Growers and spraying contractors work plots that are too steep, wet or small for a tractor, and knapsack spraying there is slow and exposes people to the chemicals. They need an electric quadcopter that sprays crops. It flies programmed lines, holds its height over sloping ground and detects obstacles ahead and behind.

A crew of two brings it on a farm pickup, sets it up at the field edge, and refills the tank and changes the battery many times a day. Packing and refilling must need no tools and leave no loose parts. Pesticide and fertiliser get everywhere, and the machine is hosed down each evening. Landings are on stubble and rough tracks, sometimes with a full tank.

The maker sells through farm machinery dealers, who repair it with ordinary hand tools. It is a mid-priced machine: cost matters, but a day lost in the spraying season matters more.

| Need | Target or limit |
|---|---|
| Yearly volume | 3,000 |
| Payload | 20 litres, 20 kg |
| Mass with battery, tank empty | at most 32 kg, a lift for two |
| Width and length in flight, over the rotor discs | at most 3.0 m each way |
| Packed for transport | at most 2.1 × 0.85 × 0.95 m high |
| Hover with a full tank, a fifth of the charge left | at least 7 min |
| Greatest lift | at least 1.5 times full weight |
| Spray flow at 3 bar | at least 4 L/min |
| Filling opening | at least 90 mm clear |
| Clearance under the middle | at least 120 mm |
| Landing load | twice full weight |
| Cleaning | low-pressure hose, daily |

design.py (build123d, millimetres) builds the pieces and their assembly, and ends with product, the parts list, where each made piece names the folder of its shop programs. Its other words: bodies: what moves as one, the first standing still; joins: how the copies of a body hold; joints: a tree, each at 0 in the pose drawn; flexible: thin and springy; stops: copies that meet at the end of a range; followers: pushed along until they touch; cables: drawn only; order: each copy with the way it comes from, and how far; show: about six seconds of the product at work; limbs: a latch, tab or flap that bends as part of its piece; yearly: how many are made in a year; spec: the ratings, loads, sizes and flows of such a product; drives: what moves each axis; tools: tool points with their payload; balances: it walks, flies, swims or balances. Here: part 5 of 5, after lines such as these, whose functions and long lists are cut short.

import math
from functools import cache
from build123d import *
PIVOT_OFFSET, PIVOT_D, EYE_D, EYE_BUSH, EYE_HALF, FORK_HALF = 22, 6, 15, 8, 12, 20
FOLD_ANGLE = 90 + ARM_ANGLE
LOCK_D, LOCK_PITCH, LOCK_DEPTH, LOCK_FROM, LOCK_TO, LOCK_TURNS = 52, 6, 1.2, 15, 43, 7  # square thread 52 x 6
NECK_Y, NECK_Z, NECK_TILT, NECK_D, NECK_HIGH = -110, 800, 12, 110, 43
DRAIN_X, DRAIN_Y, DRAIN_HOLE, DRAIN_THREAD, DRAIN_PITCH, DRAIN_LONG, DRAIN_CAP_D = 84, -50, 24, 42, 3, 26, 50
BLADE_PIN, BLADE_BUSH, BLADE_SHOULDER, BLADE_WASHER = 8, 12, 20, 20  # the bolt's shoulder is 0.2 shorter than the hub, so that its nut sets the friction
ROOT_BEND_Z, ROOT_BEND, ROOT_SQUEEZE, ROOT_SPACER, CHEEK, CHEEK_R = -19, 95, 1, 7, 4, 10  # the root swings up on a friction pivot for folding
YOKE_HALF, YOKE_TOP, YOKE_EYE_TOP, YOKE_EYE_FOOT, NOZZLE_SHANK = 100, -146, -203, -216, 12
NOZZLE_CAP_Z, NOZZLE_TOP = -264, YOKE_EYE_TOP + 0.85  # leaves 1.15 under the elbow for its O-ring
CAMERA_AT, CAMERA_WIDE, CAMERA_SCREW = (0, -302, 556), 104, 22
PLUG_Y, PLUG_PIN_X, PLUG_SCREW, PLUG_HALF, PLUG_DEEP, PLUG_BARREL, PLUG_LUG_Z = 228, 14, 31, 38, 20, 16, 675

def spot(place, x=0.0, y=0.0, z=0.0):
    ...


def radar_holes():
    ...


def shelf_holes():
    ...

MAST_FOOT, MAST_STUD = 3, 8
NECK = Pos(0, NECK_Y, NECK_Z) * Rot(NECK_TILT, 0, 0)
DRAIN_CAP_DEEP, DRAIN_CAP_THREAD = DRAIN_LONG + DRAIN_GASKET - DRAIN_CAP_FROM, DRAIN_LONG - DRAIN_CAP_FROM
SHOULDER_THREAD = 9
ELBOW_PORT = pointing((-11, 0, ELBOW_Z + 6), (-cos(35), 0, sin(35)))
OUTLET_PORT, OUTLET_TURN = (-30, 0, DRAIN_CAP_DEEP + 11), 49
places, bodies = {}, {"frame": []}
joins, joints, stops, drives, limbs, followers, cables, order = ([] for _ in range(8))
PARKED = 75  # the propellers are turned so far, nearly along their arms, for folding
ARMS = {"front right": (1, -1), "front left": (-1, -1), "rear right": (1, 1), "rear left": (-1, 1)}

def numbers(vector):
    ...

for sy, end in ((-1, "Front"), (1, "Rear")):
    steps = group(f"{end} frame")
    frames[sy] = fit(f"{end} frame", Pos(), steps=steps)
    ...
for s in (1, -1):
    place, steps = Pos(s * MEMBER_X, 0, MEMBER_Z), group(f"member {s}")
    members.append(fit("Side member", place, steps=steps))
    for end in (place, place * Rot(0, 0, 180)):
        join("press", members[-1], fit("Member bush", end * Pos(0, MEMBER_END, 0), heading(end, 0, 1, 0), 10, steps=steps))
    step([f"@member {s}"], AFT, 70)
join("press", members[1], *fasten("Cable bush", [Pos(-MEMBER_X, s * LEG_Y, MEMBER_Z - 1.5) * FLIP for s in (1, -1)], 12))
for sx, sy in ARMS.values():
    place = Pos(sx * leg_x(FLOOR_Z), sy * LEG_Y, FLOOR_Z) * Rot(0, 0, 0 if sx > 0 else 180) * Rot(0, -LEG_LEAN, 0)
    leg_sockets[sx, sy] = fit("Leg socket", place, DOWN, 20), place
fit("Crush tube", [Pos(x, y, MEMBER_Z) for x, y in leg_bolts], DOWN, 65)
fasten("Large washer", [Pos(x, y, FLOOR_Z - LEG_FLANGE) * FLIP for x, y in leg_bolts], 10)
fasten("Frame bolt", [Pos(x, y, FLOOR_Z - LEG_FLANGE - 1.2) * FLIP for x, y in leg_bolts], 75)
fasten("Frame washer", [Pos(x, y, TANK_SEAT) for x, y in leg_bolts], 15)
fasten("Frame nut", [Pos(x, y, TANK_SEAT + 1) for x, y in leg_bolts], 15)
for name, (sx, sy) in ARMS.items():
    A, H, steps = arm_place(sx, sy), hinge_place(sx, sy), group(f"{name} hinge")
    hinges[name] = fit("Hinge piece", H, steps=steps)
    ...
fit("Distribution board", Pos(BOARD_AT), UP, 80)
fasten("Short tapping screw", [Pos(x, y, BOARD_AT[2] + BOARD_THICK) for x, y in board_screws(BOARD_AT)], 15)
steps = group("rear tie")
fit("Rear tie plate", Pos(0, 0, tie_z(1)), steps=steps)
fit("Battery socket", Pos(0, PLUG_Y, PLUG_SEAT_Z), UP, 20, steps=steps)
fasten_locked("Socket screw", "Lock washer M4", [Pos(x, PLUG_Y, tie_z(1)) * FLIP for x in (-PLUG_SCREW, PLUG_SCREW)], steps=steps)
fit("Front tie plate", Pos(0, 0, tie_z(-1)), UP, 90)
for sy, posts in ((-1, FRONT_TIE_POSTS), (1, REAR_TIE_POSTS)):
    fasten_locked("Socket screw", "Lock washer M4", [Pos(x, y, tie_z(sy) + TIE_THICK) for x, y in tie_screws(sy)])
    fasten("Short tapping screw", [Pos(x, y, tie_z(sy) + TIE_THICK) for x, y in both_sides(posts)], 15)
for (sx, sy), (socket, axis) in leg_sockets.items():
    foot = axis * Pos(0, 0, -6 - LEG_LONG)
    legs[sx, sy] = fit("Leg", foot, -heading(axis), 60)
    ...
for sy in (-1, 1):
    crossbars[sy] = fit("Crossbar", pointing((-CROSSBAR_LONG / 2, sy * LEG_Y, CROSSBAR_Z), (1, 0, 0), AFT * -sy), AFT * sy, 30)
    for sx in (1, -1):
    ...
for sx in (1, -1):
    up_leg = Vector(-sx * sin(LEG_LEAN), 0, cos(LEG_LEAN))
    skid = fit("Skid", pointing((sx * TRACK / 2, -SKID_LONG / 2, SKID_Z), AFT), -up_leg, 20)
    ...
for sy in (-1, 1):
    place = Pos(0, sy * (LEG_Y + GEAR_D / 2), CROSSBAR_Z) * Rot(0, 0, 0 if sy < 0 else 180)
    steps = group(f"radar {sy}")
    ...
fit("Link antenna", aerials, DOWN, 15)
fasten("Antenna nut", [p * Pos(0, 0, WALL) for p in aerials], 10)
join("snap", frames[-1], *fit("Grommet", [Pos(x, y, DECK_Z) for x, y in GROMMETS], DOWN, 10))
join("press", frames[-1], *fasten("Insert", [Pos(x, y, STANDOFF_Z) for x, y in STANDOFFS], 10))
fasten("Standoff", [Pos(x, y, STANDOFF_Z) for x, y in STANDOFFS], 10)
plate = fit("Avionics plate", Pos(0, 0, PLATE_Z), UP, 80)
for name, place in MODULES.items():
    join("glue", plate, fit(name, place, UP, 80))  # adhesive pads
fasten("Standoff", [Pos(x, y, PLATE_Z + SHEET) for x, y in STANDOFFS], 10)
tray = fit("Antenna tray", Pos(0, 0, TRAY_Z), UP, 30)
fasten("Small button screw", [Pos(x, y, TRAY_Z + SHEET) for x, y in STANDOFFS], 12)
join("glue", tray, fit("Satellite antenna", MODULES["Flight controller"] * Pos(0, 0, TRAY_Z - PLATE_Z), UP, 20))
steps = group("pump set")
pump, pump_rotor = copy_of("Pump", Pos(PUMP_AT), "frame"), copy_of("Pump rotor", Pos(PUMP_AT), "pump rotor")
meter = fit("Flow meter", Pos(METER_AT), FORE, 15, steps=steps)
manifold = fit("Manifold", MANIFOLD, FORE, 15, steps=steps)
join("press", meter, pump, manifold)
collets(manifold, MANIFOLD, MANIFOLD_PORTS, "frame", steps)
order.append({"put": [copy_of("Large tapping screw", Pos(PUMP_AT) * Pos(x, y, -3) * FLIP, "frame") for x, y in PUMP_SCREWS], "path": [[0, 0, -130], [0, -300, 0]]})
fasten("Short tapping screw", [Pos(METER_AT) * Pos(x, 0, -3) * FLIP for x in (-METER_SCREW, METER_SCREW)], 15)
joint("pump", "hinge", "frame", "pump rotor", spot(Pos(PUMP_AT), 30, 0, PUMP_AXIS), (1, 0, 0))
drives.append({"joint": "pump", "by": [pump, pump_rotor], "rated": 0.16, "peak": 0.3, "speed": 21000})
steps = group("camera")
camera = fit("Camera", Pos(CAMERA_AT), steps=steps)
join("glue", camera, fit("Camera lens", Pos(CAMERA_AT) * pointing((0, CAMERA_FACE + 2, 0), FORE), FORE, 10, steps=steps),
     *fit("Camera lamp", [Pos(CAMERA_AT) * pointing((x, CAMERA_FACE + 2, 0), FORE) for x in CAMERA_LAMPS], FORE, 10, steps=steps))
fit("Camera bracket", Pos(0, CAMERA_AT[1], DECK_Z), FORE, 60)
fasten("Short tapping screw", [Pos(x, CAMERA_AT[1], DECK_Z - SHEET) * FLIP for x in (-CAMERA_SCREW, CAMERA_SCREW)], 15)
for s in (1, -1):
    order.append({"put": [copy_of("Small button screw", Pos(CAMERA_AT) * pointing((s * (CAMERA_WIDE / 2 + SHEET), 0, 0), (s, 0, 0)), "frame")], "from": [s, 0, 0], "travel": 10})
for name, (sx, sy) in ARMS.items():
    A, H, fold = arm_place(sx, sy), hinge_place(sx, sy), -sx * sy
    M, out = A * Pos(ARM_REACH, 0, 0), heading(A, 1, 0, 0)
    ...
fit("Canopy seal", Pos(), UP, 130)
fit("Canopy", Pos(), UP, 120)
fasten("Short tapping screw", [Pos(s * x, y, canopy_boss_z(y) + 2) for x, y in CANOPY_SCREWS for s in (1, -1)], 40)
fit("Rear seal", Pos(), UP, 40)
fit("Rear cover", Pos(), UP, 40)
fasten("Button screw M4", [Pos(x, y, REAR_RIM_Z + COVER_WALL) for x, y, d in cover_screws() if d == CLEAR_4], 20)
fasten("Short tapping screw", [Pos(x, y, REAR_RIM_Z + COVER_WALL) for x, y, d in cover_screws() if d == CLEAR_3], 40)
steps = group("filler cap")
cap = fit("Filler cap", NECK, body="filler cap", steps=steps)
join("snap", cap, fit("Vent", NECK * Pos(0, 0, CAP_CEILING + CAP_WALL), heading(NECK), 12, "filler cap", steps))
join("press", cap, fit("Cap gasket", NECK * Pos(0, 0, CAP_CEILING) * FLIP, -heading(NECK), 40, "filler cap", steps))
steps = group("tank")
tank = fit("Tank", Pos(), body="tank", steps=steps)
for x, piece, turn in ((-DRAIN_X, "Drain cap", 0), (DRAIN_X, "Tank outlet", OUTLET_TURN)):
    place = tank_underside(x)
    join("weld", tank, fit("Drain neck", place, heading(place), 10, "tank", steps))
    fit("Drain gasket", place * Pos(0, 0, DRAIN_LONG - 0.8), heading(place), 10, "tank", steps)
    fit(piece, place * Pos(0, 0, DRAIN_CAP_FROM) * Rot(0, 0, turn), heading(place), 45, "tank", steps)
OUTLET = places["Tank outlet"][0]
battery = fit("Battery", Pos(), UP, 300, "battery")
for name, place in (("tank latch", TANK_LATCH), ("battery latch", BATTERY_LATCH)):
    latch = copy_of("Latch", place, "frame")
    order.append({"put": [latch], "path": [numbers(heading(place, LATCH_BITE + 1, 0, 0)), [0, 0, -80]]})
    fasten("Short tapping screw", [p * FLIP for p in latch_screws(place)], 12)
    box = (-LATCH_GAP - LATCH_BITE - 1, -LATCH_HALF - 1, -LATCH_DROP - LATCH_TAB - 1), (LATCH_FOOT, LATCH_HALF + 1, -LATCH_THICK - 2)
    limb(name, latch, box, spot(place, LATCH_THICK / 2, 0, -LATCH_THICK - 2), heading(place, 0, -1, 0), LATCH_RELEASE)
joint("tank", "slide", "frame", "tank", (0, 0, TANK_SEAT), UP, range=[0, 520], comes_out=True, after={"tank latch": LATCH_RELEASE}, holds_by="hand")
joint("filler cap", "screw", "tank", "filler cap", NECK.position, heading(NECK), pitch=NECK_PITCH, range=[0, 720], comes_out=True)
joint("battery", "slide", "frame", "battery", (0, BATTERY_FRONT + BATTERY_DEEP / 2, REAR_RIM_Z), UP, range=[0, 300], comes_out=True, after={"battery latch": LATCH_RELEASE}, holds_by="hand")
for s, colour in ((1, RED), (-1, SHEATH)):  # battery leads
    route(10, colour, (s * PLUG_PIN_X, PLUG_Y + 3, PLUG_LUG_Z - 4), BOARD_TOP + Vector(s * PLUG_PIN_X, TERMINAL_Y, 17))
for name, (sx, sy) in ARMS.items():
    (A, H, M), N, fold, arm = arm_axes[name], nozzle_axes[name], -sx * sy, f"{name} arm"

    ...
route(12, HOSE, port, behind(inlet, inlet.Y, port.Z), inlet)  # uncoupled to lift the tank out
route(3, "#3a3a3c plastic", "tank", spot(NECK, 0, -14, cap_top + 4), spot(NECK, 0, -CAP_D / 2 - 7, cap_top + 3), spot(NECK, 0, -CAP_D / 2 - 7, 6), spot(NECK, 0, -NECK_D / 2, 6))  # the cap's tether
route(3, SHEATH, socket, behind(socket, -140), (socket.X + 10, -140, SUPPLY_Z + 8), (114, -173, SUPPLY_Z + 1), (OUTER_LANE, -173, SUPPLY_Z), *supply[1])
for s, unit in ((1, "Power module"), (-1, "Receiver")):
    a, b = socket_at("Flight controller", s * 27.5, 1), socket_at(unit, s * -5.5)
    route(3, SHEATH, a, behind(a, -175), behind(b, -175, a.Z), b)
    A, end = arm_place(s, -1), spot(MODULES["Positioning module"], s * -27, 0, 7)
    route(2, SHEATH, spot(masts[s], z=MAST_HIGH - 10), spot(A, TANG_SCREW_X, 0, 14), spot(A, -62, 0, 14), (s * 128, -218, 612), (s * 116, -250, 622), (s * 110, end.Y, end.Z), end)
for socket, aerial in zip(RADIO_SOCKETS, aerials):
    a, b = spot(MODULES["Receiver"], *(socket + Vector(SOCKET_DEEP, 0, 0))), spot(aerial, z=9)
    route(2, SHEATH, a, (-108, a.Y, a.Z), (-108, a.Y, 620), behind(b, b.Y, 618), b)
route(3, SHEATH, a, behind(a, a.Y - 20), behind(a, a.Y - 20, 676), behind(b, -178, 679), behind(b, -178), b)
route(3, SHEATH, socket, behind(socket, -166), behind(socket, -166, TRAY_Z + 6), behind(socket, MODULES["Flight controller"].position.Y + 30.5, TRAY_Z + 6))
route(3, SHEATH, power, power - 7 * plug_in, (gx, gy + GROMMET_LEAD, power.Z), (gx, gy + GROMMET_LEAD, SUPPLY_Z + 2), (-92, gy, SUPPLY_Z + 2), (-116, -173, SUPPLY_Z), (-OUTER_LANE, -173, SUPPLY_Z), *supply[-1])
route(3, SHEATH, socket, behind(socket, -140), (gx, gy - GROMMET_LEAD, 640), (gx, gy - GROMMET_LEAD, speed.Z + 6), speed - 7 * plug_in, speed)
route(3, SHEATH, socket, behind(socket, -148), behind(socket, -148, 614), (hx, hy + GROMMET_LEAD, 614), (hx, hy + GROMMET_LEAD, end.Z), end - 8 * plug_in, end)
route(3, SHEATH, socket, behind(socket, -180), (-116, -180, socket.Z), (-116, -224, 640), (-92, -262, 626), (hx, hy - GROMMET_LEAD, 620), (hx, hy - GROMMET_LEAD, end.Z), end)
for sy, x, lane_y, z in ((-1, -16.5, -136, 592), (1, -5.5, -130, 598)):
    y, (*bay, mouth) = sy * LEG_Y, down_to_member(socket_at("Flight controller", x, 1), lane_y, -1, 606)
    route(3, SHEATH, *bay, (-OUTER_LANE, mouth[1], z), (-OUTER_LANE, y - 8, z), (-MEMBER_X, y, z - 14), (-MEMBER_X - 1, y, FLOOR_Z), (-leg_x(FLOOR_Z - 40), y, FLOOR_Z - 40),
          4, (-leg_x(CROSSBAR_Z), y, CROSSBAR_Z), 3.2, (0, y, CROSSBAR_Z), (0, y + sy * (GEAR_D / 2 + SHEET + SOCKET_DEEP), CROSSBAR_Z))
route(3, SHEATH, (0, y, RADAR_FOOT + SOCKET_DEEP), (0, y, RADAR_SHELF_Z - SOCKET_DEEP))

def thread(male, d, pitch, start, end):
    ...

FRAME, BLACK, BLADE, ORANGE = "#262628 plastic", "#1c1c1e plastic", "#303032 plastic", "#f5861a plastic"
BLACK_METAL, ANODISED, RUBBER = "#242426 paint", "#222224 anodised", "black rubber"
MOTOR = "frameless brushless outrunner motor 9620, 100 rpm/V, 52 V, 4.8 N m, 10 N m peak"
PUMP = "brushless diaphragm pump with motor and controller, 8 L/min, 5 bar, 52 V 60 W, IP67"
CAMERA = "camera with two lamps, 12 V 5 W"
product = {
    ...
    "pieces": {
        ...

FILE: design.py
        "Phase grommet": {"bought": "oval grommet 25 x 9", "finish": RUBBER, "material": "rubber EPDM", "grams": 0.7},
        "Cable bush": {"bought": "nylon cable bush 8 x 7", "finish": BLACK, "material": "PA6", "grams": 0.1},
        "Stator": {"bought": MOTOR, "finish": "copper", "material": "steel and copper", "grams": 600},
        "Magnet ring": {"bought": MOTOR, "finish": BLACK_METAL, "material": "steel", "grams": 205},
        "Motor controller": {"bought": "potted field-oriented motor controller 14S 80 A, 120 A peak", "finish": BLACK, "material": "epoxy", "grams": 135},
        "Lamp module": {"bought": "navigation lamp module, LED 12 V 1.5 W", "finish": "white plastic", "material": "aluminium", "grams": 6},
        "Collet": {"bought": "push fitting release collet 8 mm", "finish": "#2230b0 plastic", "material": "acetal (POM)", "grams": 0.5},
        "Push tee": {"bought": "push-fit tee 8 mm with mounting eye", "finish": BLACK, "material": "acetal (POM)", "grams": 9},
        "Push elbow": {"bought": "push-fit elbow 8 mm, M8 x 1", "finish": BLACK, "material": "acetal (POM)", "grams": 6, "threads": [thread(True, 8, 1, (0, 0, YOKE_EYE_TOP + 2), (0, 0, YOKE_EYE_TOP - 6))]},
        "Nozzle body": {"bought": "nozzle body with anti-drip diaphragm valve, 0.7 bar", "finish": BLACK, "material": "acetal (POM)", "grams": 28,
                        "threads": [thread(False, 8, 1, (0, 0, NOZZLE_TOP), (0, 0, NOZZLE_TOP - 10)), thread(True, 16, 2, (0, 0, NOZZLE_CAP_Z), (0, 0, NOZZLE_CAP_Z - 10))]},
        "Nozzle cap": {"bought": "nozzle cap with flat-fan tip 110-015, screen and gasket", "finish": "#22b02e plastic", "material": "acetal (POM)", "grams": 7, "threads": [thread(False, 16, 2, (0, 0, NOZZLE_CAP_Z), (0, 0, NOZZLE_CAP_Z - 10))]},
        "Pump": {"bought": PUMP, "finish": BLACK, "material": "PA6-GF30", "grams": 570},
        "Pump rotor": {"bought": PUMP, "finish": BLACK_METAL, "material": "steel", "grams": 115},
        "Flow meter": {"bought": "pulse flow meter 0.5 to 10 L/min, 5 V", "finish": BLACK, "material": "acetal (POM)", "grams": 55},
        "Manifold": {"bought": "push-fit distributor, 10 mm to 4 x 8 mm", "finish": BLACK, "material": "acetal (POM)", "grams": 30},
        "Tank outlet": {"bought": "tank outlet cap M42 x 3 with strainer, swivel elbow and self-sealing 12 mm hose coupling", "finish": "#3a3a3c plastic", "material": "PP", "grams": 30,
                        "threads": [thread(False, DRAIN_THREAD, DRAIN_PITCH, (0, 0, 0), (0, 0, DRAIN_CAP_THREAD))]},
        "Drain gasket": {"bought": "flat gasket 38 x 30 x 4, EPDM", "finish": RUBBER, "material": "rubber EPDM", "grams": 1},
        "Vent": {"bought": "snap-in tank breather valve 12 mm", "finish": "#3a3a3c plastic", "material": "PP", "grams": 4},
        "Battery": {"bought": "lithium battery pack 14S 51.8 V 22 Ah, 25 C, with protection board and thermistor", "finish": "#9aa0a6 plastic", "material": "PC-ABS V0", "grams": 7940},
        "Battery socket": {"bought": "sealed battery socket, two floating contacts, 300 A, 500 A for 30 s", "finish": BLACK, "material": "PA6-GF30 V0", "grams": 110,
                           "threads": [thread(False, 4, 0.7, (x, 0, 0), (x, 0, 10)) for x in (-PLUG_SCREW, PLUG_SCREW)]},
        "Camera": {"bought": CAMERA, "finish": BLACK, "material": "aluminium", "grams": 85, "threads": [thread(False, 3, 0.5, (s * CAMERA_WIDE / 2, 0, 0), (s * (CAMERA_WIDE / 2 - 8), 0, 0)) for s in (1, -1)]},
        "Camera lens": {"bought": CAMERA, "finish": "#5a5560 plastic", "material": "glass", "grams": 2},
        "Camera lamp": {"bought": CAMERA, "finish": "#e4e0b0 plastic", "material": "PC", "grams": 1},
        "Obstacle radar": {"bought": "obstacle radar 24 GHz, 12 V 2 W", "finish": BLACK, "material": "PC", "grams": 110, "threads": [thread(False, 3, 0.5, (x, 0, z), (x, -10, z)) for x, z in radar_holes()]},
        "Ground radar": {"bought": "terrain radar 24 GHz, 12 V 1.5 W", "finish": BLACK, "material": "PC", "grams": 85, "threads": [thread(False, 3, 0.5, (x, y, 0), (x, y, -8)) for x, y in shelf_holes()]},
        "Antenna": {"bought": "helical RTK antenna with M8 stud", "finish": BLACK, "material": "ASA", "grams": 25, "threads": [thread(True, MAST_STUD, 1.25, (0, 0, 0), (0, 0, -10))]},
        "Flight controller": {"bought": "flight controller with gyros, accelerometers and barometer, 5 V 3 W", "finish": "#55585c paint", "material": "aluminium", "grams": 87},
        "Power module": {"bought": "power module 14S to 12 V 3 A and 5 V 3 A", "finish": BLACK, "material": "aluminium", "grams": 45},
        "Receiver": {"bought": "radio receiver and video link 2.4 GHz, 12 V 4 W", "finish": BLACK, "material": "aluminium", "grams": 50},
        "Positioning module": {"bought": "RTK positioning module, 5 V 1.5 W", "finish": BLACK, "material": "aluminium", "grams": 45},
        "Satellite antenna": {"bought": "satellite antenna with compass, 5 V", "finish": "white plastic", "material": "ABS", "grams": 45},
        "Frame bolt": {"bought": "ISO4762 M5x70", "finish": "stainless steel", "material": "stainless steel 304"},
        "Frame nut": {"bought": "ISO7040 M5", "finish": "stainless steel", "material": "stainless steel 304"},
        "Leg screw": {"bought": "ISO4762 M3x16", "finish": "stainless steel", "material": "stainless steel 304"},
        "Small locknut": {"bought": "ISO10511 M3", "finish": "stainless steel", "material": "stainless steel 304"},
        "Tee screw": {"bought": "TAPPING 2.9x13", "finish": "stainless steel", "material": "stainless steel 304"},
        "Short tapping screw": {"bought": "TAPPING 2.9x9.5", "finish": "stainless steel", "material": "stainless steel 304"},
        "Large tapping screw": {"bought": "TAPPING 4.2x13", "finish": "stainless steel", "material": "stainless steel 304"},
        "Small button screw": {"bought": "ISO7380 M3x8", "finish": "stainless steel", "material": "stainless steel 304"},
        "Clamp screw M3": {"bought": "ISO4762 M3x14", "finish": "stainless steel", "material": "stainless steel 304"},
        "Socket screw": {"bought": "ISO7380 M4x12", "finish": "stainless steel", "material": "stainless steel 304"},
        "Lock washer M4": {"bought": "wedge lock washer pair DIN 25201 M4, 4.4 x 7.6 x 2.2, stainless", "finish": "stainless steel", "material": "stainless steel 316", "grams": 0.5},
        "Button screw M4": {"bought": "ISO7380 M4x12", "finish": "stainless steel", "material": "stainless steel 304"},
        "Clip nut": {"bought": "ISO10511 M4", "finish": "stainless steel", "material": "stainless steel 304"},
        "Pivot bolt": {"bought": "low-head shoulder screw 6 x 40, M5, stainless A4-80", "finish": "stainless steel", "material": "stainless steel 316", "grams": 12,
                       "threads": [thread(True, 5, 0.8, (0, 0, -2 * FORK_HALF), (0, 0, -2 * FORK_HALF - SHOULDER_THREAD))]},
        "Pivot bush": {"bought": "sintered bronze bush 6 x 8 x 12", "finish": "brass", "material": "sintered bronze", "grams": 1.8},
        "Locknut": {"bought": "ISO7040 M6", "finish": "stainless steel", "material": "stainless steel 304"},
        "Shaft screw": {"bought": "ISO7380 M5x12", "finish": "stainless steel", "material": "stainless steel 304"},
        "Lock washer M5": {"bought": "wedge lock washer pair DIN 25201 M5, 5.4 x 9 x 2.2, stainless", "finish": "stainless steel", "material": "stainless steel 316", "grams": 0.7},
        "Clamp screw M4": {"bought": "ISO4762 M4x20", "finish": "stainless steel", "material": "stainless steel 304"},
        "Long screw M4": {"bought": "ISO7380 M4x30", "finish": "stainless steel", "material": "stainless steel 304"},
        "Stem bolt": {"bought": "ISO4762 M3x35", "finish": "stainless steel", "material": "stainless steel 304"},
        "Blade bolt": {"bought": "low-head shoulder screw 8 x 20, M6, stainless A4-80", "finish": "stainless steel", "material": "stainless steel 316", "grams": 13,
                       "threads": [thread(True, 6, 1, (0, 0, -BLADE_SHOULDER), (0, 0, -BLADE_SHOULDER - SHOULDER_THREAD))]},
        "Blade bush": {"bought": "bronze bush 8 x 12 x 9", "finish": "brass", "material": "phosphor bronze", "grams": 5},
        "Blade washer": {"bought": "nylon washer 8.2 x 20 x 1", "finish": BLACK, "material": "PA6", "grams": 0.5},
        "Hub screw": {"bought": "ISO7380 M4x30", "finish": "stainless steel", "material": "stainless steel 304"},
        "Key screw": {"bought": "ISO10642 M3x10", "finish": "stainless steel", "material": "stainless steel 304"},
        "Large washer": {"bought": "washer ISO 7093 M5, stainless", "finish": "stainless steel", "material": "stainless steel 304", "grams": 1.5},
        "Frame washer": {"bought": "ISO7089 M5", "finish": "stainless steel", "material": "stainless steel 304"},
        "Antenna nut": {"bought": "ISO4035 M6x0.75", "finish": "stainless steel", "material": "stainless steel 304"},
        "Root spacer": {"bought": "spacer sleeve 4.2 x 7 x 40, aluminium", "finish": "aluminium", "material": "aluminium 6061-T6", "grams": 2.7},
        "Root pivot": {"bought": "ISO4762 M4x55", "finish": "stainless steel", "material": "stainless steel 304"},
        "Root bolt": {"bought": "ISO7380 M3x30", "finish": "stainless steel", "material": "stainless steel 304"},
        "Root washer": {"bought": "washer ISO 7093 M3, stainless", "finish": "stainless steel", "material": "stainless steel 304", "grams": 0.35},
        "Nozzle seal": {"bought": "ORING 8x1.5", "finish": RUBBER, "material": "rubber FKM"},
        "Insert": {"bought": "INSERT M3x4"},
        "Bearing outer ring": {"bought": "BEARING 6901"},
        "Bearing inner ring": {"bought": "BEARING 6901"},
    },
    "bodies": bodies, "joins": joins, "joints": joints, "stops": stops, "limbs": limbs, "followers": followers, "drives": drives, "order": order,
    # Rails: the battery gives 51.8 V, 125 A in a hover and 420 A for seconds at peak torque (it bears 550 A); its own board switches it and cuts it off on a
    #   fault. Two 4 AWG leads go from its socket to the board's M10 terminals. The power module makes 12 V 3 A and 5 V 3 A from one of the board's 3 A outlets.
    # Each rotor: motor controller 80 A, 120 A peak; a 10 AWG pair from its own 8 mm bullet plug (150 A), the front ones through the side members, and a signal
    #   lead from the flight controller, through hinge and tube; three 12 AWG phases by a 5.5 mm plug to the stator; a 12 V pair to the lamp. The motors have
    #   no brake and no encoder: the controller reads their back EMF.
    # Pump: its own controller, 51.8 V 1.2 A from the other 3 A outlet, and a speed lead from the flight controller.
    # Flow meter, satellite antenna, positioning module (5 V), receiver and radars (12 V): a four-core lead each from the flight controller; the ground
    #   radar hangs on the front one. Camera: 12 V and video from the receiver. RTK antennas and the receiver's two link antennas: a coaxial lead each.
    #   The radio's stop switch cuts the drives.
    "cables": cables,
    "balances": True,
    "tools": [{"on": tank, "at": [0, 0, 560], "payload_kg": 20}],
    "show": [
        {"move": {"pump": 1440, **{f"{name} rotor": (1080 + PARKED * (sy > 0)) * sx * sy for name, (sx, sy) in ARMS.items()}}, "seconds": 3, "steady": True},
        {"move": {**{f"{name} lock": 360 * LOCK_TURNS for name in ARMS}, "rear right root": ROOT_BEND, "rear left root": ROOT_BEND}, "seconds": 0.6},
        {"move": {"rear right fold": FOLD_ANGLE, "rear left fold": FOLD_ANGLE}, "seconds": 1},
        {"move": {"front right rotor": -1080 - PARKED, "front left rotor": 1080 + PARKED}, "seconds": 0.4},
        {"move": {"front right fold": FOLD_ANGLE, "front left fold": FOLD_ANGLE}, "seconds": 1},
        {"move": {"rear right root": 0, "rear left root": 0}, "seconds": 0.4},
    ],
    "spec": {
        "grams": 26300,
        "volts": 51.8, "watts": 6500,
        "loads": [{"in": name, "bar": 0.06} for name in (tank, cap, "Drain cap-1", "Tank outlet-1")],  # the tank is vented, and holds only its own head
        "flows": [{"of": "water", "bar": 3, "in": numbers(spot(places["Push elbow"][0] * ELBOW_PORT, z=-10)), "out": numbers(spot(places["Nozzle cap"][0], z=NOZZLE_CAP_Z - 12)), "bore": 1},
                  {"of": "water", "bar": 0.06, "in": numbers(spot(NECK, z=NECK_HIGH - 5)), "out": numbers(spot(OUTLET, OUTLET_PORT[0] + 4, 0, OUTLET_PORT[2])), "bore": 6}],
    },
}
